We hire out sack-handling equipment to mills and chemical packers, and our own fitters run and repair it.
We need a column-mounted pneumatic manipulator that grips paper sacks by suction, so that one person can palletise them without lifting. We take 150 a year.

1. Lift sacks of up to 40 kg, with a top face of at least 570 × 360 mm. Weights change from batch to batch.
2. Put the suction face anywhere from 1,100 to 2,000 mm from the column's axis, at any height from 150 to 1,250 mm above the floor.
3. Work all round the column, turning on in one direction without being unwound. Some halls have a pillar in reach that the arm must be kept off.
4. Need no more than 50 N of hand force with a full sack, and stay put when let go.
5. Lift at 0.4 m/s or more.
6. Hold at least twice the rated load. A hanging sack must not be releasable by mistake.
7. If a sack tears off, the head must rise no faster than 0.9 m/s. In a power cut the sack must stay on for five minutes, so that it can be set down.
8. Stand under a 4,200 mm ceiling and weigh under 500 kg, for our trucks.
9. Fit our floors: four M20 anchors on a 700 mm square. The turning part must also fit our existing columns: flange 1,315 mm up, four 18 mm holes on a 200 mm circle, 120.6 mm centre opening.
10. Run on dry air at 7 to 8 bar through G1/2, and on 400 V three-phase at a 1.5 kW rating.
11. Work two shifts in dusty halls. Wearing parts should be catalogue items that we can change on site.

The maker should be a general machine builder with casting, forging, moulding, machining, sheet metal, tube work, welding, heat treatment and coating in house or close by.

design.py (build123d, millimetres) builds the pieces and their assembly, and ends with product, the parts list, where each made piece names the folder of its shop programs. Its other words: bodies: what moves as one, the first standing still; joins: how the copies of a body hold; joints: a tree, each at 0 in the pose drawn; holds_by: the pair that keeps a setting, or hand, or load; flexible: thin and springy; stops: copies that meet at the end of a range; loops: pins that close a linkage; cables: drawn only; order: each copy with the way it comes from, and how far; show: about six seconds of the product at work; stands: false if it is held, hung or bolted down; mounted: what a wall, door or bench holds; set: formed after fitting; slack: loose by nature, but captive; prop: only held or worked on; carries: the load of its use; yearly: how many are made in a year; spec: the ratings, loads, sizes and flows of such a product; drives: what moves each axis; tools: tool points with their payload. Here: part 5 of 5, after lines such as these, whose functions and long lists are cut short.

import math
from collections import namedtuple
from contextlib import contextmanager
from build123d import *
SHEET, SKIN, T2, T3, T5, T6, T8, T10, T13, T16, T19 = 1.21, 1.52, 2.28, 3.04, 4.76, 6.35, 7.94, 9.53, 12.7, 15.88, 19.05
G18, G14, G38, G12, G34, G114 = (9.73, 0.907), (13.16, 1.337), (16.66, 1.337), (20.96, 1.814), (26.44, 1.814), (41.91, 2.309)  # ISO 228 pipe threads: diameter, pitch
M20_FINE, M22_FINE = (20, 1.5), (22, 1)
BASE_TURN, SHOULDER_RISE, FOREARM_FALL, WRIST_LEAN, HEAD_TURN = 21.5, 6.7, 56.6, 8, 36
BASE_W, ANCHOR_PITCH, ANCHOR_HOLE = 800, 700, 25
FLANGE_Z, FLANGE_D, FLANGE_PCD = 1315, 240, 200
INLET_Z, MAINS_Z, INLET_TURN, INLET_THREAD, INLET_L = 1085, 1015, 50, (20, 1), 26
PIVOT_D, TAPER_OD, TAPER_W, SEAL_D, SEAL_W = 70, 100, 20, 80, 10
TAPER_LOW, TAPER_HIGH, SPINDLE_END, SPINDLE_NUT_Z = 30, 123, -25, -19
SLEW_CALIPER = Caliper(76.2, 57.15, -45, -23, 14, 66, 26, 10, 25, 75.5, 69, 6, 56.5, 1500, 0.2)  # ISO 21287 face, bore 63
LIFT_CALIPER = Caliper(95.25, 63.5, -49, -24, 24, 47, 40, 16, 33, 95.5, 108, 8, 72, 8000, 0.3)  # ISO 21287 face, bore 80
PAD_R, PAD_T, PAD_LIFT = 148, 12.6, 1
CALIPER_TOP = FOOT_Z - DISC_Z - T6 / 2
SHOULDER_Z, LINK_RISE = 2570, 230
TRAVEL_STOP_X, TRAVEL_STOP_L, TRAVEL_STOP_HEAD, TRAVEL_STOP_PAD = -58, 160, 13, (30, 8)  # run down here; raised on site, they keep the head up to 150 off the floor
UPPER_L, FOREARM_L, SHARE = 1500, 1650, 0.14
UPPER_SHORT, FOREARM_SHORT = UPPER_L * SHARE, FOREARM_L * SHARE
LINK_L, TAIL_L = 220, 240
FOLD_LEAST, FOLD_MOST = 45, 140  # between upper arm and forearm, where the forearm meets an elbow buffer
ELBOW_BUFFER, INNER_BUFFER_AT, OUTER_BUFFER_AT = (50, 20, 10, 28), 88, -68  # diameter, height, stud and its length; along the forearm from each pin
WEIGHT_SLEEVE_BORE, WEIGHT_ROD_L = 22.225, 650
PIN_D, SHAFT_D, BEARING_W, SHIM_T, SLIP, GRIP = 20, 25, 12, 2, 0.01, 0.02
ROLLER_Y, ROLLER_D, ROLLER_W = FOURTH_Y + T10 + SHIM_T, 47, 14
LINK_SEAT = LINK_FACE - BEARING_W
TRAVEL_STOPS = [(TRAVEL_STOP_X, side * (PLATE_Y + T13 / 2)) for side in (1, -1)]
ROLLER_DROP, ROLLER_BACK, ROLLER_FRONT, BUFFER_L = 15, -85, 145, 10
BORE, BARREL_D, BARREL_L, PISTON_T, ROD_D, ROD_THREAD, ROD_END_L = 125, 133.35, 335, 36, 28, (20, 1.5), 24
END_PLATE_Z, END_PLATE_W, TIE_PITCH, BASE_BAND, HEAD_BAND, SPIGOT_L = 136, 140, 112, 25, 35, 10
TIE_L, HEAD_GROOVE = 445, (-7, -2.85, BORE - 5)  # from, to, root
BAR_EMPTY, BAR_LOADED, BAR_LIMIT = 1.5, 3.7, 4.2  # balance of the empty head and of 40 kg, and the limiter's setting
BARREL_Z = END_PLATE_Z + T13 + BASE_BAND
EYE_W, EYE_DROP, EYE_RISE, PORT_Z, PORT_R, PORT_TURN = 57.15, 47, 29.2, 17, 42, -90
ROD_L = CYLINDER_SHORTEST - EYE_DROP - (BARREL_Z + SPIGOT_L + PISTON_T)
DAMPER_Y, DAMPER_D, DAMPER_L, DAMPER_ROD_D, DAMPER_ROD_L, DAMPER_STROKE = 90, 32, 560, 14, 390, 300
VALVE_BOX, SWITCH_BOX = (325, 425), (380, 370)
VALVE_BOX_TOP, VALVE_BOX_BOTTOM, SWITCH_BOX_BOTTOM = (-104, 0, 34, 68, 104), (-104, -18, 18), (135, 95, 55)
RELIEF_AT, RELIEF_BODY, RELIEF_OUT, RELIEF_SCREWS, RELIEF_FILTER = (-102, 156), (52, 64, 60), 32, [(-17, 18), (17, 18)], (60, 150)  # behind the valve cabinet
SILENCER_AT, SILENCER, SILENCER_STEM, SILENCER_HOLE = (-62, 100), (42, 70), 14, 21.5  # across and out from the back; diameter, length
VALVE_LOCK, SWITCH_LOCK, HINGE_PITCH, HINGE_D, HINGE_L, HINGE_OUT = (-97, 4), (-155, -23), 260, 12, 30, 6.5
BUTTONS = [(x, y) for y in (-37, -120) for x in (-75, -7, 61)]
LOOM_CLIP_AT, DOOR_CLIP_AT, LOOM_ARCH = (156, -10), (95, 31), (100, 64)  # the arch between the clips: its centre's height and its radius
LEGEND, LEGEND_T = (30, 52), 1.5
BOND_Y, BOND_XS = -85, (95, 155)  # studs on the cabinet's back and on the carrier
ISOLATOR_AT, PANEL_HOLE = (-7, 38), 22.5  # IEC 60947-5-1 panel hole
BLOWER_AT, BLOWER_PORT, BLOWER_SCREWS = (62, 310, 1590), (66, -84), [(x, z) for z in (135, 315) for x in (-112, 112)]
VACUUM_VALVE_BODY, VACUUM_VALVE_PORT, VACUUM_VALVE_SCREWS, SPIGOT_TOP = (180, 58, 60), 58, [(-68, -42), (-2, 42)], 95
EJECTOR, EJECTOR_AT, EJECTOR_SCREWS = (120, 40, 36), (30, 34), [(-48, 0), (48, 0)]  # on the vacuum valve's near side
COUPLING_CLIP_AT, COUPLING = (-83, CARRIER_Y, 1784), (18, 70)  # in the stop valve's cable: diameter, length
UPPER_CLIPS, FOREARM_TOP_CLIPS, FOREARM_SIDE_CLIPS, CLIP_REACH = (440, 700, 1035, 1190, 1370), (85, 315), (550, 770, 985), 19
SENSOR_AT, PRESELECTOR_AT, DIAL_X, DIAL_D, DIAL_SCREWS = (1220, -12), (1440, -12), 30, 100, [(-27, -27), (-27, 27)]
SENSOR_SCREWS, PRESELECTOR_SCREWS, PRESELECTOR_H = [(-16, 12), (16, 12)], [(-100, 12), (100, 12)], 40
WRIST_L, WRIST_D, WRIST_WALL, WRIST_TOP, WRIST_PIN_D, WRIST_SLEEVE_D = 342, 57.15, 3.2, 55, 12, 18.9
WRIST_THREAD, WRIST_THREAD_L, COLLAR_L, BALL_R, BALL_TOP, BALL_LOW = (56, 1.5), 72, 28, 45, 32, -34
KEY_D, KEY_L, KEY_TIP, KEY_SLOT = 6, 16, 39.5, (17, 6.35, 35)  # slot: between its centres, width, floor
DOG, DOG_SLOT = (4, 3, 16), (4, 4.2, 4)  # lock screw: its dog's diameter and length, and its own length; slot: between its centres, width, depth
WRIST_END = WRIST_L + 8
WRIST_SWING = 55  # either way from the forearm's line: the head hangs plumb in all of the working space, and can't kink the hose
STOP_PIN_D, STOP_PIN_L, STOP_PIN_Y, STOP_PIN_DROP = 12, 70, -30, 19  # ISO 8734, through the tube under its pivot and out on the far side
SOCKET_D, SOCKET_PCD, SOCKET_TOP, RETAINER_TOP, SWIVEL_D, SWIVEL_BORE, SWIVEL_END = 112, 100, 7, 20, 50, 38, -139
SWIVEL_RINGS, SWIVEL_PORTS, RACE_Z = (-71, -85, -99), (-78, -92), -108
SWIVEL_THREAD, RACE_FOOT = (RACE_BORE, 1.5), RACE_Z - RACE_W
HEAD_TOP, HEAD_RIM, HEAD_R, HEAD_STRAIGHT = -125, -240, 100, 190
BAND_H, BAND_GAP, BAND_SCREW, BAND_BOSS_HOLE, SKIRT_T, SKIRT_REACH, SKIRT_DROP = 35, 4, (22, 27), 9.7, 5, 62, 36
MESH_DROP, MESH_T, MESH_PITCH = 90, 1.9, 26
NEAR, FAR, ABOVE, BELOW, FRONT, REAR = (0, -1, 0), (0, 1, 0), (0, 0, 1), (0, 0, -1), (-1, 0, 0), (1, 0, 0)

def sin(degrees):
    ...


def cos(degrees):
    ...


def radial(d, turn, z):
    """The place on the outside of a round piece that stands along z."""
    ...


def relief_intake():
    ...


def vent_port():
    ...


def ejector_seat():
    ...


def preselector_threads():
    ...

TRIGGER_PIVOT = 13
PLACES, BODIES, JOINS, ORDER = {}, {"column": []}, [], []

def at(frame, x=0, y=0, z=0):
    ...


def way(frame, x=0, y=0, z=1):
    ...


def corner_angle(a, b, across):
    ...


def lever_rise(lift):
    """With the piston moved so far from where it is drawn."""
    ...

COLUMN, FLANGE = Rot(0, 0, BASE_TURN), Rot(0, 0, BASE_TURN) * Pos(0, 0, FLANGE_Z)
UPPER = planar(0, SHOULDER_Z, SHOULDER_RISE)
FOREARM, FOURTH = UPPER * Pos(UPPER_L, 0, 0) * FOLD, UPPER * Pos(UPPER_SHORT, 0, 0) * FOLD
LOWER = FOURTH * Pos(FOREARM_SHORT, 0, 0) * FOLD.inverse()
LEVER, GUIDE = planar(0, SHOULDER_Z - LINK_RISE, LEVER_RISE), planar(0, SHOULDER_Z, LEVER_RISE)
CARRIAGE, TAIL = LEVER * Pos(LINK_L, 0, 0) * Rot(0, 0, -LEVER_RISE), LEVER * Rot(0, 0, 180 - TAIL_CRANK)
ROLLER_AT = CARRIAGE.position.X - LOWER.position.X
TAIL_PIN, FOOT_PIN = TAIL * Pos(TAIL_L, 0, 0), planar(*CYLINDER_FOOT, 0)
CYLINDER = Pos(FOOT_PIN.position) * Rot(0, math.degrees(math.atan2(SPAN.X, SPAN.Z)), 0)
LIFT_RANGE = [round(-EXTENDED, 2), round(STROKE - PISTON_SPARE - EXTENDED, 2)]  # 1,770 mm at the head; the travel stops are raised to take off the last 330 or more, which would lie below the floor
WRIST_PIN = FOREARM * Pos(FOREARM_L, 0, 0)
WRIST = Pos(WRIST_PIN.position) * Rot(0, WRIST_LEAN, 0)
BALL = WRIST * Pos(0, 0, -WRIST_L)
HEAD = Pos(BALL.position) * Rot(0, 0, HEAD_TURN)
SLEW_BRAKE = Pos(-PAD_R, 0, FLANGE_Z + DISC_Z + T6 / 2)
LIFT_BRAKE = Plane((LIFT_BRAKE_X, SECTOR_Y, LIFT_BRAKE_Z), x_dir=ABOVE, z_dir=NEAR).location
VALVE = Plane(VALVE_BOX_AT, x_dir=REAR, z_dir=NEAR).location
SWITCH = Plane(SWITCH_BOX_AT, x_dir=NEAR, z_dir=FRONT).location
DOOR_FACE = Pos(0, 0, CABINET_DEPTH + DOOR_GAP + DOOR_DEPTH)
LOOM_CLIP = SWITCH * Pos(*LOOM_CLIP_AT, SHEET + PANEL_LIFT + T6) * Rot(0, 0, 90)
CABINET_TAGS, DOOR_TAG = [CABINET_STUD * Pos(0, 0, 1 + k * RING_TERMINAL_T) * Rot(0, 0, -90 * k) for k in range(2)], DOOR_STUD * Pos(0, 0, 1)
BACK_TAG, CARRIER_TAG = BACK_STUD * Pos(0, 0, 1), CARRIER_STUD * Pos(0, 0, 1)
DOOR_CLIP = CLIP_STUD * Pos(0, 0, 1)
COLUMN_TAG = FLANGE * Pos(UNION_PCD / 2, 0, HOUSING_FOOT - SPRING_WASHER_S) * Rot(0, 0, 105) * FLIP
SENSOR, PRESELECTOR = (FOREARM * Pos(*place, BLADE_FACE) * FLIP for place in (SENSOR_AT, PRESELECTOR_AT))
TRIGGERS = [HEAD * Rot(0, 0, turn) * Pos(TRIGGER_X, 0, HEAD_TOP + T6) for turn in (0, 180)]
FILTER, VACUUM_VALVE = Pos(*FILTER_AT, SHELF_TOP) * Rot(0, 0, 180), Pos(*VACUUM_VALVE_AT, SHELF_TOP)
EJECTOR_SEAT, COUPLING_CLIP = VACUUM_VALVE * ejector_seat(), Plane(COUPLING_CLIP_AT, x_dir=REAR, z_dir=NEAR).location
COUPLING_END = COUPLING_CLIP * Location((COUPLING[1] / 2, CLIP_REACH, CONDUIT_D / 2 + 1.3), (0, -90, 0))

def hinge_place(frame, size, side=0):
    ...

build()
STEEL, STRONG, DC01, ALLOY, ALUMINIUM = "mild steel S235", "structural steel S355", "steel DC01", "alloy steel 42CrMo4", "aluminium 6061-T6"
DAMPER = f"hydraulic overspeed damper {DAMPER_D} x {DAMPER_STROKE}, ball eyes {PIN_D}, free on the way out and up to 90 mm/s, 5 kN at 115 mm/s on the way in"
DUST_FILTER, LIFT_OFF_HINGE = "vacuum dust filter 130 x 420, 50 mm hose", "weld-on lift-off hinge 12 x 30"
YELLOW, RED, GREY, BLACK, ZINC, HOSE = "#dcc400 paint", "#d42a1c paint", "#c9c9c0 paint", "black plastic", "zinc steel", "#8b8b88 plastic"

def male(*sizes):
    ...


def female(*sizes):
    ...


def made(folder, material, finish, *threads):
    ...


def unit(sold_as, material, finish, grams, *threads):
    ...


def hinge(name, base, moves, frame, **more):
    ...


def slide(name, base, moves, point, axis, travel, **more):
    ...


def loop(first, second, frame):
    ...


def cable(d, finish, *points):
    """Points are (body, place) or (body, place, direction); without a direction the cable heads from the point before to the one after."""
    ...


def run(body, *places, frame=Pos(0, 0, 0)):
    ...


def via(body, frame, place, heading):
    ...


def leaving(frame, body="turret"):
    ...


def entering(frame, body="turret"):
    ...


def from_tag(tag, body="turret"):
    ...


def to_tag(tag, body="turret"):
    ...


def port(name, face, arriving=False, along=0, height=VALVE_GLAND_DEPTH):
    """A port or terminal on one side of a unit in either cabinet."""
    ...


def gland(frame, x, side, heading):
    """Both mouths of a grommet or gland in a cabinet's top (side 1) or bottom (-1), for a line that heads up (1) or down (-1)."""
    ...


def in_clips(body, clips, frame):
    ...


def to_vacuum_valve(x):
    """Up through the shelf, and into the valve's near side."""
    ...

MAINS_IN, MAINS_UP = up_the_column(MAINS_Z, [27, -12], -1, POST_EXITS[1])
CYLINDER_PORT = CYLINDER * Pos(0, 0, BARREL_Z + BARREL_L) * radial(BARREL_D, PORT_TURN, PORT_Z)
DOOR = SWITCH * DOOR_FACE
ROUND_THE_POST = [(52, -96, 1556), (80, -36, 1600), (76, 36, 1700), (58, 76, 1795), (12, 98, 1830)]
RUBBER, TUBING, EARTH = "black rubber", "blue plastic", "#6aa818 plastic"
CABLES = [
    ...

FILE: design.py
    cable(6, RUBBER, port("Stop valve", "bottom", along=-12, height=46), *run("turret", (-32, 5, 72), (-30, -100, 74), (-18, -160, 66), frame=VALVE), *gland(VALVE, VALVE_BOX_BOTTOM[2] - 4, -1, -1),
          *run("turret", *ROUND_THE_POST), leaving(COUPLING_END)),
    cable(6, RUBBER, leaving(COUPLING_END * Pos(0, 0, COUPLING[1])), *run("turret", (-182, 120, 1842), (-168, 146, 1912)), *to_vacuum_valve(-82)),
    cable(4, RUBBER, via("turret", EJECTOR_SEAT, (-EJECTOR[0] / 2, -10, 13), FRONT), via("turret", VACUUM_VALVE, (-43, -VACUUM_VALVE_BODY[1] / 2, 24), FAR)),
    # Mains, blower and control voltage
    cable(12, RUBBER, *MAINS_IN),
    cable(12, RUBBER, *MAINS_UP, *run("turret", (-55, 140, 1585), (-130, 175, 1650), (-215, 180, 1590), (-295, 180, 1476)), *gland(SWITCH, SWITCH_BOX_BOTTOM[0], -1, 1), port("Terminal block", "right", True, -10, 44)),
    cable(16, RUBBER, port("Terminal block", "right", along=14, height=26), *in_clips("turret", [LOOM_CLIP], LOOM_CLIP),
          *(via("turret", SWITCH, (LOOM_CLIP_AT[0] - CLIP_REACH + 4 * k, LOOM_ARCH[0] + LOOM_ARCH[1] * sin(90 * k), 30 + LOOM_ARCH[1] * k), (0, cos(90 * k), sin(90 * k))) for k in range(3)),
          *in_clips("switch door", [DOOR_CLIP], DOOR_CLIP), via("switch door", DOOR * Pos(*ISOLATOR_AT), (24, 12, -30), FRONT)),
    *[cable(3, finish, via("switch door", DOOR * Pos(*ISOLATOR_AT), (8 * k - 20, -26, -46 + 10 * lead), NEAR), via("switch door", DOOR, (x + 6 * lead, y, LEGEND_T - 44), ABOVE))
      for k, (x, y) in enumerate(sorted(BUTTONS)) for lead, finish in ((-1, "red plastic"), (1, RUBBER))],
    cable(10, RUBBER, port("Terminal block", "left", height=40), *run("turret", (-20, -50, 70), (-8, 100, 70), (25, 160, 62), frame=SWITCH), port("Contactor", "top", True, height=60)),
    cable(10, RUBBER, port("Contactor", "bottom", height=60), port("Overload relay", "top", True, height=60)),
    cable(12, RUBBER, port("Overload relay", "bottom", height=74), *gland(SWITCH, SWITCH_BOX_BOTTOM[1], -1, -1),
          *run("turret", (-285, 240, 1490), (-185, 310, 1560), (-130, 390, 1730)), via("turret", Pos(*BLOWER_AT), (-45, 88, 190), REAR)),
    cable(6, RUBBER, port("Contactor", "left", along=25, height=45), port("Power supply", "right", True, 30, 45)),
    cable(6, RUBBER, port("Power supply", "bottom", along=38, height=45), port("Terminal block", "top", True, -40, 40)),
    cable(4, RUBBER, port("Contactor", "right", height=30), *run("turret", (104, 20, 34), frame=SWITCH), port("Terminal block", "top", True, 44, 34)),
    cable(6, RUBBER, port("Stop relay", "bottom", height=45), *run("turret", (-70, -142, 45), (0, -146, 45), frame=SWITCH), port("Terminal block", "bottom", True, -35, 45)),
    cable(8, RUBBER, port("Terminal block", "bottom", along=-5, height=50), *gland(SWITCH, SWITCH_BOX_BOTTOM[2], -1, -1),
          *run("turret", (-305, 275, 1510), (-228, 290, 1600), (-205, 250, 1800), (-140, 165, 1925)), *to_vacuum_valve(-54)),
    # Earth leads, 2.5 mm2
    cable(3.6, EARTH, *from_tag(COLUMN_TAG, "column"), *run("column", (42, 33, -30), frame=FLANGE), entering(FLANGE * radial(78, 40, -62), "column")),
    cable(3.6, EARTH, port("Terminal block", "right", along=-17, height=28), *run("turret", (168, -128, 48), frame=SWITCH), *to_tag(CABINET_TAGS[0])),
    cable(3.6, EARTH, *from_tag(CABINET_TAGS[1]), *run("turret", (178, -55, 130), (162, -22, 148), (146, -55, 168), frame=SWITCH), *to_tag(DOOR_TAG, "switch door")),
    cable(3.6, EARTH, *from_tag(BACK_TAG), via("turret", SWITCH, (sum(BOND_XS) / 2, BOND_Y + 50, -14), REAR), *to_tag(CARRIER_TAG)),
]

REACH_RANGE = [round(ROLLER_BACK - ROLLER_AT, 2), round(ROLLER_FRONT - ROLLER_AT, 2)]  # radius 960 to 2,560 mm at pallet height, and 970 to 2,000 at the top
ELBOW_RANGE = [round(SHOULDER_RISE + FOREARM_FALL - fold, 2) for fold in (FOLD_MOST, FOLD_LEAST)]


def arm_angles(lift, reach):
    """The rise of the upper arm and of the forearm with the piston and the rollers moved so far."""
    lever = lever_rise(lift)
    x, z = (LINK_L * cos(lever) + ROLLER_AT + reach) / SHARE, (LINK_L * sin(lever) - LINK_RISE - ROLLER_DROP) / SHARE
    line, length = math.degrees(math.atan2(z, x)), math.hypot(x, z)
    return line + corner_angle(length, UPPER_L, FOREARM_L), line - corner_angle(length, FOREARM_L, UPPER_L)


def carry(seconds, lift, reach, slew, swivel, lean=0):
    """The operator leads the sack with the guard trigger held; the wrist hangs plumb unless he pulls it aside."""
    wrist = round(lean - WRIST_LEAN - FOREARM_FALL - arm_angles(lift, reach)[1], 1)
    return {"move": {"lift": lift, "reach": reach, "slew": slew, "wrist": wrist, "head ball.tilt": WRIST_LEAN - lean, "swivel": swivel,
                     "grip trigger": 0, "guard trigger": 10}, "seconds": seconds}


WRIST_RANGE = [round(90 - FOREARM_FALL - WRIST_LEAN + side * WRIST_SWING, 1) for side in (-1, 1)]
SWITCH_DOOR_RANGE = [0, 223]
PAYLOAD = 40
PULL = round(math.pi / 4 * (BORE ** 2 - ROD_D ** 2) / 10)  # newtons for each bar

product = {
    "name": "Column-mounted pneumatic sack manipulator, 40 kg",
    "yearly": 150,
    "pieces": {
        "Base plate": made("base_plate", STEEL, YELLOW),
        "Column tube": made("column_tube", STEEL, YELLOW),
        "Chain gusset": made("chain_gusset", STEEL, YELLOW),
        "Gusset": made("gusset", STEEL, YELLOW),
        "Column flange": made("column_flange", STEEL, YELLOW),
        "Anchor stud": unit("chemical anchor stud M20, the part above the floor", "steel", ZINC, 135, male(20, 2.5, 0, -56)),
        "Anchor washer": unit("large washer M20, 22 x 56 x 3", "steel", ZINC, 49),
        "Nut M20": {"bought": "ISO4032 M20"},
        "Inlet cover": made("inlet_cover", STEEL, YELLOW),
        "Air inlet": unit("pneumatic bulkhead union M20 x 1, G1/2 inside thread to 12 mm push-in, 10 bar", "brass", "nickel", 85, male(*INLET_THREAD, 0, -INLET_L), female(*G12, 20, 6)),
        "Inlet nut": unit("hex lock nut M20x1, 24 across flats, 6 high", "brass", "nickel", 9, female(*INLET_THREAD, 0, 6)),
        "Mains gland": unit("cable gland M20 x 1.5, cable 7 to 13 mm, nylon, IP68", "PA6", "light grey plastic", 13, male(*M20_FINE, 0, -8)),
        "Parking chain": unit("link chain DIN5685-A 5 x 21, 15 links with a ring, zinc-plated", "steel", ZINC, 190),
        "Slew housing": made("slew_housing", STRONG, YELLOW),
        "Housing flange": made("housing_flange", STEEL, YELLOW),
        "Slew bearing cup": unit("taper roller bearing 32914, 70 x 100 x 20", "bearing steel 100Cr6", "ground steel", 140),
        "Slew bearing cone": unit("taper roller bearing 32914, 70 x 100 x 20", "bearing steel 100Cr6", "ground steel", 350),
        "Slew seal": unit("lip seal 80 x 100 x 10, NBR", "rubber NBR", "black rubber", 40),
        "Brake disc": made("brake_disc", STEEL, ZINC),
        "Button screw M6x14": {"bought": "ISO7380 M6x14"},
        "Slew stop": made("slew_stop", ALLOY, RED, male(10, 1.5, 4.15, 13)),
        "Stop sleeve": unit("polyurethane tube buffer 16 x 26 x 17, 90 Shore A", "TPU", "#b3201c plastic", 7),
        "Thin nut M10": {"bought": "ISO4035 M10"},
        "Turret foot": made("turret_foot", STEEL, YELLOW),
        "Spindle": made("spindle", ALLOY, "ground steel"),
        "Cylinder lug": made("cylinder_lug", STEEL, YELLOW),
        "Post": made("post", STEEL, YELLOW),
        "Bulkhead": made("bulkhead", STEEL, YELLOW),
        "Fork floor": made("fork_floor", STEEL, YELLOW, *(female(16, 2, [*place, 0], [*place, T19]) for place in TRAVEL_STOPS)),
        "Fork cheek": made("fork_cheek", STEEL, YELLOW),
        "Cabinet rail": made("cabinet_rail", STEEL, YELLOW),
        "Strut": made("strut", STEEL, YELLOW),
        "Carrier": made("carrier", STEEL, YELLOW),
        "Shelf": made("shelf", STEEL, YELLOW),
        "Seal sleeve": made("seal_sleeve", STEEL, ZINC),
        "Slew locknut": unit("self-locking bearing nut KM14, M70 x 2", "steel", "blackened steel", 240, female(PIVOT_D, 2, 0, 12)),
        "Spring washer": unit("spring lock washer M5, DIN 127 B, 5.1 x 9.2 x 1.2", "zinc steel", ZINC, 0.364),
        "Ring terminal": unit("crimp ring terminal M5, blue, 1.5-2.5 mm2", "copper, tinned", "tin", 0.76),
        "Terminal sleeve": unit("crimp ring terminal M5, blue, 1.5-2.5 mm2", "pvc", "blue plastic", 0.09),
        "Cap screw M5x8": {"bought": "ISO4762 M5x8"},
        "Union spacer": unit("spacer sleeve 5.3 x 8 x 30", "steel", ZINC, 7),
        "Union rotor": unit("rotary union with slip ring, plain stem with driving pin, 1 air passage 10 bar, 5 rings 400 V 16 A", "steel", ZINC, 520),
        "Union stator": unit("rotary union with slip ring, plain stem with driving pin, 1 air passage 10 bar, 5 rings 400 V 16 A", "aluminium", "aluminium", 900),
        "Cap screw M5x40": {"bought": "ISO4762 M5x40"},
        "Bolt M16x55": {"bought": "ISO4017 M16x55"},
        "Washer M16": {"bought": "ISO7089 M16"},
        "Nut M16": {"bought": "ISO4032 M16"},
        "Fitting G38": unit("push-in pneumatic fitting G3/8, 12 mm tube, 10 bar", "brass", "nickel", 36, male(*G38, 0, -8)),
        "Drain plug": unit("drain valve G1/4", "brass", "brass", 22, male(*G14, 0, -8)),
        "Access plug": unit("rubber blanking plug for a 50 hole", "rubber", "black rubber", 12),
        "Caliper body": made("caliper_body", ALUMINIUM, "aluminium"),
        "Set pad": unit("round brake pad 26 x 11.6, adjusting stud M10 x 25", "friction lining on steel", "dark grey plastic", 46, male(10, 1.5, 0, 25)),
        "Brake actuator": unit("spring-applied brake air cylinder 63 x 5, 1500 N, released at 5.5 bar", "aluminium", "aluminium", 795),
        "Brake actuator rod": unit("spring-applied brake air cylinder 63 x 5, 1500 N, released at 5.5 bar", "stainless steel", "stainless steel", 60, female(10, 1.5, 0, 16)),
        "Brake pad": unit("round brake pad 26 x 12.6, stud M10", "friction lining on steel", "dark grey plastic", 40, male(10, 1.5, 0, 13)),
        "Cap screw M6x80": {"bought": "ISO4762 M6x80"},
        "Cap screw M8x30": {"bought": "ISO4762 M8x30"},
        "Travel stop": unit(f"stop screw M16 x {TRAVEL_STOP_L}, 8.8, with bonded polyurethane pad 30 x 8", "steel", ZINC, 270, male(16, 2, 0, -TRAVEL_STOP_L)),
        "Travel stop pad": unit(f"stop screw M16 x {TRAVEL_STOP_L}, 8.8, with bonded polyurethane pad 30 x 8", "TPU", "black rubber", 7),
        "Thin nut M16": {"bought": "ISO4035 M16"},
        "Lever hub": made("lever_hub", STRONG, YELLOW),
        "Lever tail": made("lever_tail", STRONG, YELLOW),
        "Brake sector": made("brake_sector", STEEL, YELLOW),
        "Lever arm": made("lever_arm", STRONG, YELLOW),
        "Bearing 6005 outer": {"bought": "BEARING 6005"},
        "Bearing 6005 inner": {"bought": "BEARING 6005"},
        "Hub spacer": made("hub_spacer", ALUMINIUM, "aluminium"),
        "Cheek spacer": made("cheek_spacer", STEEL, ZINC),
        "Bearing 6004 outer": {"bought": "BEARING 6004"},
        "Bearing 6004 inner": {"bought": "BEARING 6004"},
        "Link stud": made("link_stud", STEEL, ZINC),
        "Fork shaft": made("fork_shaft", ALLOY, "ground steel"),
        "Shaft cap": made("shaft_cap", STEEL, ZINC),
        "Bolt M10x20": {"bought": "ISO4017 M10x20"},
        "Lift caliper": made("lift_caliper", ALUMINIUM, "aluminium"),
        "Lift set pad": unit("round brake pad 40 x 11.6, sintered lining, adjusting stud M16 x 33", "friction lining on steel", "dark grey plastic", 140, male(16, 2, 0, LIFT_CALIPER.stud_l)),
        "Lift brake actuator": unit("spring-applied brake air cylinder 80 x 3, three pistons, 8000 N, released at 6 bar", "aluminium", "aluminium", 2200),
        "Lift brake actuator rod": unit("spring-applied brake air cylinder 80 x 3, three pistons, 8000 N, released at 6 bar", "stainless steel", "stainless steel", 97, female(16, 2, 0, 22)),
        "Lift brake pad": unit("round brake pad 40 x 12.6, sintered lining, stud M16", "friction lining on steel", "dark grey plastic", 130, male(16, 2, 0, 19)),
        "Cap screw M8x120": {"bought": "ISO4762 M8x120"},
        "Cap screw M10x40": {"bought": "ISO4762 M10x40"},
        "Carriage floor": made("carriage_floor", STEEL, YELLOW),
        "Carriage plate": made("carriage_plate", STEEL, YELLOW),
        "Keeper rail": made("keeper_rail", STEEL, YELLOW),
        "Track": made("track", "steel C45", "ground steel"),
        "Button screw M6x20": {"bought": "ISO7380 M6x20", "finish": YELLOW},
        "Buffer strap": made("buffer_strap", STRONG, "black paint"),
        "Buffer": unit("rubber buffer 20 x 10, stud M6", "rubber", "black rubber", 9, male(6, 1, 0, 6)),
        "Cap screw M8x25": {"bought": "ISO4762 M8x25"},
        "Link cap": made("link_cap", STEEL, YELLOW),
        "Bolt M12x40": {"bought": "ISO4017 M12x40"},
        "Upper tube": made("upper_tube", STRONG, YELLOW),
        "Shoulder doubler": made("shoulder_doubler", STEEL, YELLOW),
        "Tail tube": made("tail_tube", STRONG, YELLOW),
        "Shoulder boss": made("shoulder_boss", STRONG, YELLOW),
        "Wide boss": made("wide_boss", STRONG, YELLOW),
        "Weight sleeve": made("weight_sleeve", STEEL, YELLOW),
        "Tail end plate": made("tail_end_plate", STEEL, YELLOW),
        "Elbow cheek": made("elbow_cheek", STEEL, YELLOW),
        "Buffer seat": made("buffer_seat", STEEL, YELLOW, female(10, 1.5, 0, T10)),
        "Elbow buffer": unit("rubber buffer 50 x 20, 70 Shore A, stud M10 x 28", "rubber", "black rubber", 80, male(10, 1.5, 0, ELBOW_BUFFER[3])),
        "Shoulder spacer": made("shoulder_spacer", ALUMINIUM, "aluminium"),
        "Wide spacer": made("wide_spacer", ALUMINIUM, "aluminium"),
        "Shim": unit("supporting ring DIN 988, 20 x 26 x 2", "steel", "ground steel", 3.3),
        "Lower tube": made("lower_tube", STRONG, YELLOW),
        "Roller eye": made("roller_eye", STEEL, YELLOW),
        "Fork packer": made("fork_packer", STEEL, YELLOW),
        "Lower fork blade": made("lower_fork_blade", STEEL, YELLOW),
        "Fourth link": made("fourth_link", STEEL, YELLOW),
        "Long pin": made("long_pin", ALLOY, "ground steel"),
        "Pin cap": made("pin_cap", STEEL, YELLOW),
        "Button screw M8x16": {"bought": "ISO7380 M8x16", "finish": YELLOW},
        "Roller shaft": made("roller_shaft", ALLOY, "ground steel"),
        "Bearing 6204 outer": {"bought": "BEARING 6204"},
        "Bearing 6204 inner": {"bought": "BEARING 6204"},
        "Link spacer": made("link_spacer", ALUMINIUM, "aluminium"),
        "Guide link": made("guide_link", STRONG, YELLOW),
        "Carriage bridge": made("carriage_bridge", STEEL, YELLOW),
        "Button screw M8x25": {"bought": "ISO7380 M8x25", "finish": YELLOW},
        "Forearm tube": made("forearm_tube", STRONG, YELLOW),
        "Pivot boss": made("pivot_boss", STRONG, YELLOW),
        "Forearm end plate": made("forearm_end_plate", STEEL, YELLOW),
        "Saddle plate": made("saddle_plate", STEEL, YELLOW),
        "Saddle rivet": {**unit("blind rivet 4.8 x 10, closed end, steel", "steel", YELLOW, 2.4), "set": True},
        "Conduit drum": made("conduit_drum", STEEL, YELLOW),
        "Wrist fork blade": made("wrist_fork_blade", STEEL, YELLOW),
        "Wrist stop blade": made("wrist_stop_blade", STEEL, YELLOW),
        "Pivot spacer": made("pivot_spacer", ALUMINIUM, "aluminium"),
        "Elbow pin": made("elbow_pin", ALLOY, "ground steel"),
        "Cylinder foot plate": made("cylinder_foot_plate", STEEL, YELLOW),
        "Cylinder leg": made("cylinder_leg", STEEL, YELLOW),
        "Breather": unit("sintered air silencer G1/8", "bronze", "brass", 9, male(*G18, 0, -6)),
        "Cylinder base": made("cylinder_base", ALUMINIUM, YELLOW),
        "Bumper": unit("polyurethane buffer ring 60 x 92 x 27, 80 Shore A", "TPU", "brown plastic", 125),
        "Barrel": made("barrel", "aluminium 6063-T6", YELLOW),
        "Piston": made("piston", ALUMINIUM, "aluminium", female(*ROD_THREAD, PISTON_T, PISTON_T - ROD_END_L - 3)),
        "Guide ring": {**unit("split piston guide strip 125 x 122 x 9.7", "PTFE", "brown plastic", 17), "flexible": True},
        "Piston seal": unit("low-friction pneumatic piston seal 125 x 110 x 10, u-cup", "rubber NBR", "black rubber", 22),
        "Piston rod": made("piston_rod", ALLOY, "chrome", male(*ROD_THREAD, -ROD_END_L, -3.15), male(*ROD_THREAD, ROD_L + 3.15, ROD_L + ROD_END_L)),
        "Cylinder head": made("cylinder_head", ALUMINIUM, YELLOW),
        "Rod bush": unit("wrapped composite bush 28 x 32 x 30", "steel", "bronze", 42),
        "Rod seal": unit("pneumatic rod seal 28 x 36 x 6, u-cup", "rubber NBR", "black rubber", 2),
        "Head seal": {"bought": "ORING 120x3"},
        "Cylinder top plate": made("cylinder_top_plate", STEEL, YELLOW),
        "Rod wiper": unit("rod wiper 28 x 38 x 6, metal-cased", "rubber NBR", "black rubber", 6),
        "Blocking valve": unit("pilot-operated air blocking valve G3/8 with hose-burst check at 600 l/min and manual exhaust, 12 mm tube", "brass", "nickel", 190, male(*G38, 0, -8)),
        "Tie rod": {"bought": f"ROD M10x{TIE_L}", "finish": YELLOW},
        "Nut M10": {"bought": "ISO4032 M10", "finish": YELLOW},
        "Rod eye": made("rod_eye", STEEL, YELLOW, female(*ROD_THREAD, [0, -EYE_DROP, 0], [0, -18, 0])),
        "Damper": unit(DAMPER, "aluminium", "black paint", 950),
        "Damper rod": unit(DAMPER, "steel", "chrome", 540),
        "Damper ball": unit(DAMPER, "bearing steel 100Cr6", "ground steel", 30),
        "Damper spacer": made("damper_spacer", ALUMINIUM, "aluminium"),
        "Pivot pin": made("pivot_pin", ALLOY, "ground steel"),
        "Thick cap": made("thick_cap", STEEL, YELLOW),
        "Bolt M8x20": {"bought": "ISO4017 M8x20"},
        "Cover face": made("cover_face", DC01, YELLOW),
        "Cover rim": made("cover_rim", DC01, YELLOW),
        "Button screw M6x12": {"bought": "ISO7380 M6x12"},
        "Weight rod": {"bought": f"ROD M20x{WEIGHT_ROD_L}", "finish": YELLOW},
        "Weight disc": made("weight_disc", STEEL, YELLOW),
        "Washer M20": {"bought": "ISO7089 M20", "finish": YELLOW},
        "Weight nut": {"bought": "ISO7040 M20", "finish": YELLOW},
        "Blower": unit("side-channel blower 400 V 1.5 kW with silencers, 250 mbar", "aluminium", "#9aa39a paint", 19000),
        "Bolt M8x25": {"bought": "ISO4017 M8x25"},
        "Hose cuff": unit("end cuff for a 50 mm suction hose, with worm-drive clip", "PVC", HOSE, 40),
        "Locking nut M8": {"bought": "ISO7040 M8"},
        "Vacuum valve": unit("air-piloted 3/2 vacuum valve, open at rest, with check valve, relief branch, ejector pad, G3/4 vent and 24 V vacuum switch, 50 mm hose", "aluminium", "aluminium", 1500,
                             female(*G34, at(vent_port()), at(vent_port(), z=-14)), *(female(5, 0.8, at(ejector_seat(), x, y), at(ejector_seat(), x, y, -12)) for x, y in EJECTOR_SCREWS)),
        "Vent filter": unit("air filter silencer G3/4", "PA6", BLACK, 30, male(*G34, 0, -12)),
        "Standby ejector": unit("multi-stage vacuum ejector with 24 V 2 W air valve, check valve and silencer, 200 mbar, 25 m3/h at 60 mbar from 150 l/min, 12 mm tube", "PA6", BLACK, 290),
        "Filter base": unit(DUST_FILTER, "PA6", BLACK, 480),
        "Filter inlet": unit(DUST_FILTER, "PVC", HOSE, 260),
        "Cap screw M6x12": {"bought": "ISO4762 M6x12"},
        "Filter canister": unit(DUST_FILTER, "stainless steel", "stainless steel", 1400),
        "Filter lid": unit(DUST_FILTER, "PA6", BLACK, 350),
        "Filter elbow": unit(DUST_FILTER, "PVC", HOSE, 220),
        "Filter clip": unit(DUST_FILTER, "stainless steel", "stainless steel", 20),
        "Cable coupling": unit("in-line plug and socket M12, 4 poles, 24 V 4 A, IP67", "PA6", BLACK, 25),
        "Valve cabinet": made("valve_cabinet", DC01, YELLOW),
        "Valve lip": made("valve_lip", STEEL, YELLOW),
        "Hinge pin half": unit(LIFT_OFF_HINGE, "steel", "black paint", 15),
        "Grommet": unit("rubber grommet for a 25 hole, 19 bore", "rubber", "black rubber", 3),
        "Exhaust silencer": unit("bulkhead air exhaust silencer G1/2, 12 mm push-in, throttled to 400 l/min", "aluminium", "aluminium", 110, male(*G12, 0, -SILENCER_STEM)),
        "Silencer nut": unit("hex lock nut G1/2, 27 across flats, 5 high", "brass", "nickel", 11, female(*G12, 0, 5)),
        "Vacuum relief valve": unit("vacuum relief valve, 50 mm hose, G1 1/4 intake, set to 220 mbar", "aluminium", "aluminium", 400, female(*G114, at(relief_intake()), at(relief_intake(), z=-18)),
                                    *(female(5, 0.8, [x, y, 0], [x, y, -12]) for x, y in RELIEF_SCREWS)),
        "Relief filter": unit("pleated air intake filter G1 1/4, 60 x 150, 12 mbar at 100 m3/h", "PA6", BLACK, 140, male(*G114, 0, -16)),
        "Cap screw M5x10": {"bought": "ISO4762 M5x10"},
        "Panel spacer": unit("spacer sleeve 8.4 x 16 x 10", "steel", ZINC, 11),
        "Valve panel": made("valve_panel", "aluminium 5052-H32", "aluminium"),
        "Filter regulator": unit("air filter-regulator G1/2 with gauge, 10 bar", "aluminium", "aluminium", 520),
        "Non-return valve": unit("air non-return valve G3/8", "aluminium", "aluminium", 110),
        "Manifold": unit("air manifold G3/8, 5 ways", "aluminium", "aluminium", 120),
        "Precision regulator": unit("precision air regulator 0 to 6 bar", "aluminium", "aluminium", 320),
        "Brake valve": unit("3/2 air valve G1/8 with quick exhaust", "aluminium", "aluminium", 160),
        "Shut-off valve": unit("lockable 3/2 air shut-off and dump valve G3/8", "aluminium", "aluminium", 220),
        "Stop valve": unit("3/2 solenoid air dump valve G1/4, 24 V DC 4.8 W, vents at rest and under 6 bar", "aluminium", "aluminium", 210),
        "Anti-release valve": unit("3/2 air pressure threshold valve M5, passes its supply while its pilot is under 1.8 bar", "aluminium", "aluminium", 70),
        "Pressure limiter": unit(f"air pressure limiter G1/8, sealed at {BAR_LIMIT} bar", "aluminium", "aluminium", 110),
        "Relay valve": unit("air relay, volume booster G1/2, 10 bar, ported exhaust", "aluminium", "aluminium", 560),
        "Shuttle valve": unit("air shuttle valve G1/8", "aluminium", "aluminium", 60),
        "Grip logic": unit("pneumatic two-hand logic block for back-pressure signals, anti-tie-down, with a self-holding set-down order and a 0 to 5 s release timer", "aluminium", "aluminium", 380),
        "Cap screw M5x12": {"bought": "ISO4762 M5x12"},
        "Valve door": made("valve_door", DC01, YELLOW),
        "Hinge socket half": unit(LIFT_OFF_HINGE, "steel", "black paint", 10),
        "Valve gasket": unit("self-adhesive door gasket, hollow EPDM sponge profile 6 x 3.5", "foam", "black rubber", 4),
        "Valve lock barrel": unit("quarter-turn cam lock 19 x 20, cam 50", "zinc", "chrome", 20, male(19, 1, 0, -14)),
        "Valve lock plug": unit("quarter-turn cam lock 19 x 20, cam 50", "zinc", "chrome", 26),
        "Lock nut": unit("hex lock nut M19x1, 22 across flats, 2.5 high", "brass", "nickel", 3, female(19, 1, 0, 2.5)),
        "Valve lock cam": unit("quarter-turn cam lock 19 x 20, cam 50", "steel", ZINC, 12),
        "Switch cabinet": made("switch_cabinet", DC01, GREY),
        "Switch lip": made("switch_lip", STEEL, GREY),
        "Grey hinge pin half": unit(LIFT_OFF_HINGE, "steel", GREY, 15),
        "Earth stud": unit("weld stud M5 x 12, ISO 13918 PT, steel 4.8, copper plated", "mild steel S235", "copper", 1.6, male(5, 0.8, 2, 12)),
        "Nut M5": {"bought": "ISO4032 M5"},
        "Gland nut": unit("locknut for a cable gland M20 x 1.5", "PA6", BLACK, 2, female(*M20_FINE, 0, 6)),
        "Switch panel": made("switch_panel", "aluminium 5052-H32", "aluminium"),
        "Terminal block": unit("terminal block, 10 ways with earth and fuses, 400 V 16 A", "PA6", "light grey plastic", 150),
        "Contactor": unit("contactor 3-pole 400 V 4 kW, coil 24 V, 1 NO + 1 NC", "PA6", "light grey plastic", 320),
        "Overload relay": unit("thermal overload relay 2.5 to 4 A", "PA6", "light grey plastic", 130),
        "Power supply": unit("enclosed power supply 400 V to 24 V 30 W, with a 4 kJ ultracapacitor buffer and its hold input", "PA6", "light grey plastic", 1400),
        "Stop relay": unit("safety stop relay 24 V, manual reset, 2 NO", "PA6", "light grey plastic", 150),
        "Conduit clip": unit("P-clip 18, 12 wide", "steel", ZINC, 8),
        "Cap screw M8x35": {"bought": "ISO4762 M8x35"},
        "Switch door": made("switch_door", DC01, GREY),
        "Grey hinge socket half": unit(LIFT_OFF_HINGE, "steel", GREY, 10),
        "Clip stud": unit("weld stud M5 x 12, ISO 13918 PT, steel 4.8, copper plated", "mild steel S235", "copper", 1.6, male(5, 0.8, 2, 12)),
        "Switch gasket": unit("self-adhesive door gasket, hollow EPDM sponge profile 6 x 3.5", "foam", "black rubber", 4),
        "Switch lock barrel": unit("quarter-turn cam lock 19 x 20, cam 20", "zinc", BLACK, 20, male(19, 1, 0, -14)),
        "Switch lock plug": unit("quarter-turn cam lock 19 x 20, cam 20", "zinc", BLACK, 26),
        "Switch lock cam": unit("quarter-turn cam lock 19 x 20, cam 20", "steel", ZINC, 5),
        "Isolator plate": unit("rotary cam switch 16 A 400 V, 0-1, 3-pole, red and yellow isolator", "PA6", "#f0a020 plastic", 35, male(*M22_FINE, 0, -14)),
        "Isolator knob": unit("rotary cam switch 16 A 400 V, 0-1, 3-pole, red and yellow isolator", "PA6", "#c81414 plastic", 20),
        "Isolator block": unit("rotary cam switch 16 A 400 V, 0-1, 3-pole, red and yellow isolator", "PA6", BLACK, 120, female(*M22_FINE, 0, -14)),
        "Pilot lamp": unit("signal lamp 22 mm, LED, 24 V AC/DC, white", "PC", "white plastic", 20, male(*M22_FINE, 0, -14)),
        "Warning lamp": unit("signal lamp with buzzer 22 mm, LED, 24 V AC/DC, white, 85 dB", "PC", "white plastic", 25, male(*M22_FINE, 0, -14)),
        "Legend holder": unit("legend holder 30 x 52 for a 22 mm panel device", "PA6", "#8d8d8a plastic", 2),
        "Yellow button": unit("industrial push button 22 mm, momentary, 1 NO + 1 NC, 24 V", "PA6", "#b9b03a plastic", 35, male(*M22_FINE, 0, -14)),
        "Black button": unit("industrial push button 22 mm, stop, 1 NC, 24 V", "PA6", BLACK, 35, male(*M22_FINE, 0, -14)),
        "Panel nut": unit("hex lock nut M22x1, 26 across flats, 2.5 high", "brass", "nickel", 4, female(*M22_FINE, 0, 2.5)),
        "Hanger bar": made("hanger_bar", STEEL, YELLOW),
        "Hose clip": unit("P-clip 58, 16 wide", "steel", ZINC, 30),
        "Loom clip": unit("P-clip 11, 12 wide", "steel", ZINC, 6),
        "Clip rivet": {**unit("blind rivet 4.8 x 8, closed end", "aluminium", "aluminium", 1.1), "set": True},
        "Preselector": unit(f"pneumatic weight preselector {BAR_EMPTY} to {BAR_LOADED} bar between its two stops, with friction knob and cycle counter", "aluminium", BLACK, 900, *(female(4, 0.7, [x, y, z], [x, y, z - 10]) for x, y, z in preselector_threads())),
        "Preselector knob": unit(f"pneumatic weight preselector {BAR_EMPTY} to {BAR_LOADED} bar between its two stops, with friction knob and cycle counter", "PA6", "#d81e1e plastic", 30),
        "Vacuum sensor": unit("pneumatic vacuum threshold sensor with plug", "aluminium", YELLOW, 220),
        "Sensor plug": unit("pneumatic vacuum threshold sensor with plug", "PA6", BLACK, 25),
        "Cap screw M5x45": {"bought": "ISO4762 M5x45"},
        "Dial": made("dial", "aluminium 5052-H32", "aluminium"),
        "Cap screw M4x10": {"bought": "ISO4762 M4x10"},
        "Button screw M4x8": {"bought": "ISO7380 M4x8"},
        "Head top": made("head_top", STEEL, RED),
        "Head wall": made("head_wall", STEEL, RED),
        "Cross plate": made("cross_plate", STEEL, RED),
        "Rail half": made("rail_half", STEEL, RED),
        "Grip stud": unit("weld stud M8 x 30, ISO 13918 PT, steel 4.8, copper plated", "mild steel S235", "copper", 9.7, male(8, 1.25, 2, 30)),
        "Band boss": made("band_boss", STEEL, RED),
        "Swivel hub": made("swivel_hub", ALUMINIUM, "aluminium"),
        "Swivel bush": unit("wrapped composite bush 50 x 55 x 15", "steel", "bronze", 46),
        "Ball socket": made("ball_socket", ALUMINIUM, "aluminium"),
        "Swivel elbow": unit("swivelling push-in pneumatic elbow M5, 4 mm tube, stud with inside hexagon, 10 bar", "brass", "nickel", 6, male(5, 0.8, 0, -4)),
        "Fitting M5": unit("push-in pneumatic fitting M5, 4 mm tube, 10 bar", "brass", "nickel", 4, male(5, 0.8, 0, -4)),
        "Swivel seal": {"bought": "ORING 46x2.5"},
        "Swivel bearing outer": unit("sealed deep-groove ball bearing 6009-2RS, 45 x 75 x 16", "bearing steel 100Cr6", "ground steel", 160),
        "Swivel bearing inner": unit("sealed deep-groove ball bearing 6009-2RS, 45 x 75 x 16", "bearing steel 100Cr6", "ground steel", 85),
        "Swivel circlip": unit("bore circlip DIN 472 75 x 2.5, groove 78 x 2.65", "spring steel", "blackened steel", 22),
        "Swivel washer": unit("supporting ring DIN 988, 45 x 55 x 3", "steel", "ground steel", 18),
        "Swivel locknut": unit("self-locking bearing nut KM9, M45 x 1.5", "steel", "blackened steel", 120, female(*SWIVEL_THREAD, 0, 10)),
        "Cap screw M6x14": {"bought": "ISO4762 M6x14"},
        "Mesh stud": unit("weld stud M6 x 12, ISO 13918 PT, steel 4.8, copper plated", "mild steel S235", "copper", 2.4, male(6, 1, 2, 12)),
        "Mesh spacer": unit(f"hexagon standoff M6 x {MESH_DROP}, female-female, 10 across flats, aluminium", "aluminium", "aluminium", 19, female(6, 1, 0, 15), female(6, 1, MESH_DROP - 2, MESH_DROP - 15)),
        "Mesh": made("mesh", "stainless steel 304", "stainless steel"),
        "Skirt": made("skirt", "rubber NR", "#c99a6b plastic"),
        "Rim band": made("rim_band", "stainless steel 304", "stainless steel"),
        "Button screw M5x10": {"bought": "ISO7380 M5x10"},
        "Trigger valve": unit("2/2 hand lever air valve M5, open at rest, spring return", "aluminium", BLACK, 35),
        "Trigger": unit("2/2 hand lever air valve M5, open at rest, spring return", "PA6", BLACK, 15),
        "Grip": made("grip", "acetal (POM)", BLACK),
        "Wrist ball": made("wrist_ball", STEEL, "chrome", female(*WRIST_THREAD, BALL_LOW, BALL_TOP)),
        "Ball key": {"bought": f"ISO2338 {KEY_D}x{KEY_L}"},
        "Lock screw": unit("dog-point set screw M6 x 16, ISO 4028", "steel", "blackened steel", 2.3, male(6, 1, 0, DOG[1] - DOG[2])),
        "Ball retainer": made("ball_retainer", "phosphor bronze", "bronze"),
        "Cap screw M5x20": {"bought": "ISO4762 M5x20"},
        "Ball seal": {"bought": "ORING 78x3"},
        "Bellows clip": unit("worm-drive hose clip 110 to 130", "stainless steel", "stainless steel", 30),
        "Bellows": made("bellows", "rubber NBR", "black rubber"),
        "Wrist tube": made("wrist_tube", STEEL, ZINC, male(*WRIST_THREAD, -WRIST_END, WRIST_THREAD_L - WRIST_END - 2.5)),
        "Wrist sleeve": made("wrist_sleeve", STEEL, ZINC),
        "Hose spigot": made("hose_spigot", STEEL, ZINC),
        "Wrist stop pin": unit(f"hardened dowel pin {STOP_PIN_D} m6 x {STOP_PIN_L}, steel, ISO 8734", "hardened steel, 60 HRC", "ground steel", 62),
        "Wrist bush": unit("flanged composite bush 12 x 14 x 12, flange 20", "steel", "bronze", 4.5),
        "Tube gland": unit("bored-through pneumatic fitting M8 x 1, 4 mm tube", "brass", "nickel", 6, male(8, 1, 0, -3)),
        "Wrist collar": made("wrist_collar", ALUMINIUM, "aluminium", female(*WRIST_THREAD, 0, COLLAR_L)),
        "Wrist pin": made("wrist_pin", ALLOY, "ground steel"),
        "Wrist cap": made("wrist_cap", STEEL, ZINC),
        "Sack": {**unit("paper sack of 25 kg", "paper", "white paint", 25000), "prop": True},
    },
    "bodies": BODIES,
    # Threads that turn or shake and have no locking nut get threadlocker; those that enter the air or the vacuum, and the swivel's flange, get sealant
    "joins": JOINS,
    "joints": [
        hinge("slew", "column", "turret", FLANGE * Pos(0, 0, TAPER_HIGH)),
        # Shoulder and elbow follow lift and reach. Close in at the top, and far out near the floor, the elbow buffers end the reach before the rollers' buffers do
        hinge("shoulder", "turret", "upper arm", UPPER, range=[-42, 43]),
        hinge("elbow", "upper arm", "forearm", FOREARM, range=ELBOW_RANGE),
        hinge("wrist", "forearm", "wrist", WRIST_PIN, range=WRIST_RANGE, holds_by="hand"),
        {"name": "head ball", "type": "ball", "on": "wrist", "moves": "socket", "at": at(BALL), "axis": list(ABOVE), "slack": True, "holds_by": "hand"},
        hinge("swivel", "socket", "head", HEAD * Pos(0, 0, RACE_Z)),
        hinge("cylinder foot", "turret", "barrel", FOOT_PIN),
        slide("lift", "barrel", "rod", at(CYLINDER, z=BARREL_Z + BARREL_L), way(CYLINDER), LIFT_RANGE, after={"reach": -90}),
        hinge("lever", "turret", "lever", LEVER),
        hinge("carriage", "lever", "carriage", CARRIAGE),
        hinge("near link", "turret", "near link", GUIDE * Pos(0, 0, -LINK_SEAT - BEARING_W / 2)),
        hinge("far link", "turret", "far link", GUIDE * Pos(0, 0, LINK_SEAT + BEARING_W / 2)),
        hinge("damper foot", "turret", "damper", FOOT_PIN * Pos(0, 0, DAMPER_Y)),
        slide("damper", "damper", "damper rod", at(CYLINDER, y=DAMPER_Y, z=DAMPER_L), way(CYLINDER), LIFT_RANGE, after={"reach": -90}),
        slide("reach", "carriage", "near roller", at(LOWER, z=-ROLLER_Y - ROLLER_W / 2), FRONT, REACH_RANGE, holds_by="hand"),

        hinge("roller shaft", "near roller", "fourth link", LOWER * Pos(0, 0, -ROLLER_Y - ROLLER_W / 2)),
        hinge("far roller", "fourth link", "far roller", LOWER * Pos(0, 0, ROLLER_Y + ROLLER_W / 2)),
        hinge("lower arm", "fourth link", "lower arm", LOWER),
        slide("slew brake", "turret", "slew pad", at(SLEW_BRAKE, z=CALIPER_TOP), BELOW, [0, PAD_LIFT]),
        slide("lift brake", "turret", "lift pad", at(LIFT_BRAKE, z=CALIPER_TOP), FAR, [0, PAD_LIFT]),
        hinge("valve door", "turret", "valve door", hinge_place(VALVE, VALVE_BOX), range=[0, 180], after={"valve lock": 90}),
        hinge("valve lock", "valve door", "valve lock", VALVE * DOOR_FACE * Pos(*VALVE_LOCK), range=[0, 90], holds_by=["Valve lock plug-1", "Valve lock barrel-1"]),
        hinge("switch door", "turret", "switch door", hinge_place(SWITCH, SWITCH_BOX), range=SWITCH_DOOR_RANGE, after={"switch lock": 90}),
        hinge("switch lock", "switch door", "switch lock", SWITCH * DOOR_FACE * Pos(*SWITCH_LOCK), range=[0, 90], holds_by=["Switch lock plug-1", "Switch lock barrel-1"]),
        hinge("isolator", "switch door", "isolator", SWITCH * DOOR_FACE * Pos(*ISOLATOR_AT), range=[0, 90], holds_by=["Isolator knob-1", "Isolator plate-1"]),
        hinge("preselector", "forearm", "knob", PRESELECTOR * Pos(DIAL_X, 0, PRESELECTOR_H), range=[-120, 120], holds_by=["Preselector knob-1", "Preselector-1"]),
        *[hinge(body, "head", body, valve * Pos(0, 0, TRIGGER_PIVOT) * Rot(-90, 0, 0), range=[0, 10], holds_by="hand")
          for body, valve in zip(("grip trigger", "guard trigger"), TRIGGERS)],
    ],
    "loops": [
        loop("rod", "lever", TAIL_PIN),
        loop("damper rod", "lever", TAIL_PIN * Pos(0, 0, DAMPER_Y)),
        loop("near link", "carriage", CARRIAGE * Pos(0, LINK_RISE, -LINK_SEAT - BEARING_W / 2)),
        loop("far link", "carriage", CARRIAGE * Pos(0, LINK_RISE, LINK_SEAT + BEARING_W / 2)),
        loop("fourth link", "upper arm", FOURTH),
        loop("lower arm", "forearm", FOREARM * Pos(FOREARM_SHORT, 0, 0)),
    ],
    "stops": [
        {"joint": "lift", "at": LIFT_RANGE[0], "between": ["Piston-1", "Bumper-1"]},
        {"joint": "lift", "at": LIFT_RANGE[1], "between": ["Carriage plate-1", "Travel stop pad-1"]},
        {"joint": "elbow", "at": ELBOW_RANGE[0], "between": ["Forearm tube-1", "Elbow buffer-1"]},
        {"joint": "elbow", "at": ELBOW_RANGE[1], "between": ["Forearm tube-1", "Elbow buffer-2"]},
        {"joint": "reach", "at": REACH_RANGE[0], "between": ["Bearing 6204 outer-2", "Buffer-2"]},
        {"joint": "reach", "at": REACH_RANGE[1], "between": ["Bearing 6204 outer-2", "Buffer-4"]},
        *[{"joint": "wrist", "at": end, "between": ["Wrist stop pin-1", "Wrist stop blade-1"]} for end in WRIST_RANGE],
        {"joint": "slew brake", "at": PAD_LIFT, "between": ["Brake pad-1", "Brake disc-1"]},
        {"joint": "lift brake", "at": PAD_LIFT, "between": ["Lift brake pad-1", "Brake sector-1"]},
    ],
    "drives": [
        # The cylinder only pulls. At a friction of 0.35 the lift brake holds 930 N m on the lever, 590 N at the head; a lost 40 kg sack leaves 390 N
        {"joint": "lift", "by": ["Barrel-1", "Piston-1"], "rated": round(BAR_LIMIT * PULL), "peak": round(BAR_LIMIT * PULL), "speed": 80, "brake": True},
        {"joint": "slew brake", "by": ["Brake actuator-1", "Brake actuator rod-1"], "rated": SLEW_CALIPER.newtons, "peak": SLEW_CALIPER.newtons, "speed": 20},
        {"joint": "lift brake", "by": ["Lift brake actuator-1", "Lift brake actuator rod-1"], "rated": LIFT_CALIPER.newtons, "peak": LIFT_CALIPER.newtons, "speed": 20},
    ],
    "tools": [{"on": "Head top-1", "at": at(HEAD, z=HEAD_RIM - SKIRT_DROP), "payload_kg": PAYLOAD}],
    "cables": CABLES,
    "order": ORDER,  # each weldment is bored and painted before its bearings go in, and the doors are hung with their locks open
    "show": [carry(0.8, 60, -20, 0, 0), {"move": {"grip trigger": 10}, "seconds": 0.2},
             carry(1.2, -85, -50, 10, 0), carry(1.4, -50, -150, 80, 60), carry(1.1, 60, -110, 100, 90),
             carry(1.3, 0, 0, 0, 0, WRIST_LEAN), {"move": {"guard trigger": 0, "slew brake": PAD_LIFT, "lift brake": PAD_LIFT}, "seconds": 0.4}],
    "stands": False,
    "mounted": ["Base plate-1", *(f"Anchor stud-{k}" for k in range(1, 5))],  # the studs go on 170 into the concrete, and end at the floor here
    "carries": [{"on": ["Head top-1"], "newtons": round(9.81 * PAYLOAD)}],
    "spec": {
        "grams": 430000,
        "volts": 400, "watts": 1500,
        "mates": [["Base plate-1", f"holes {ANCHOR_PITCH}"], ["Column flange-1", f"PCD {FLANGE_PCD}"], ["Air inlet-1", "G1/2"]],
        "loads": [{"in": "Barrel-1", "bar": 8}, {"in": "Post-1", "bar": 8}],
        "flows": [{"of": "air", "bar": 8, "in": at(CYLINDER_PORT, z=-12), "out": at(CYLINDER, y=-PORT_R, z=BARREL_Z + BARREL_L - SPIGOT_L - 5), "bore": 8},
                  {"of": "air", "in": at(HEAD, z=SWIVEL_END + 10), "out": at(WRIST, z=WRIST_TOP - 15), "bore": 12}],
    },
}
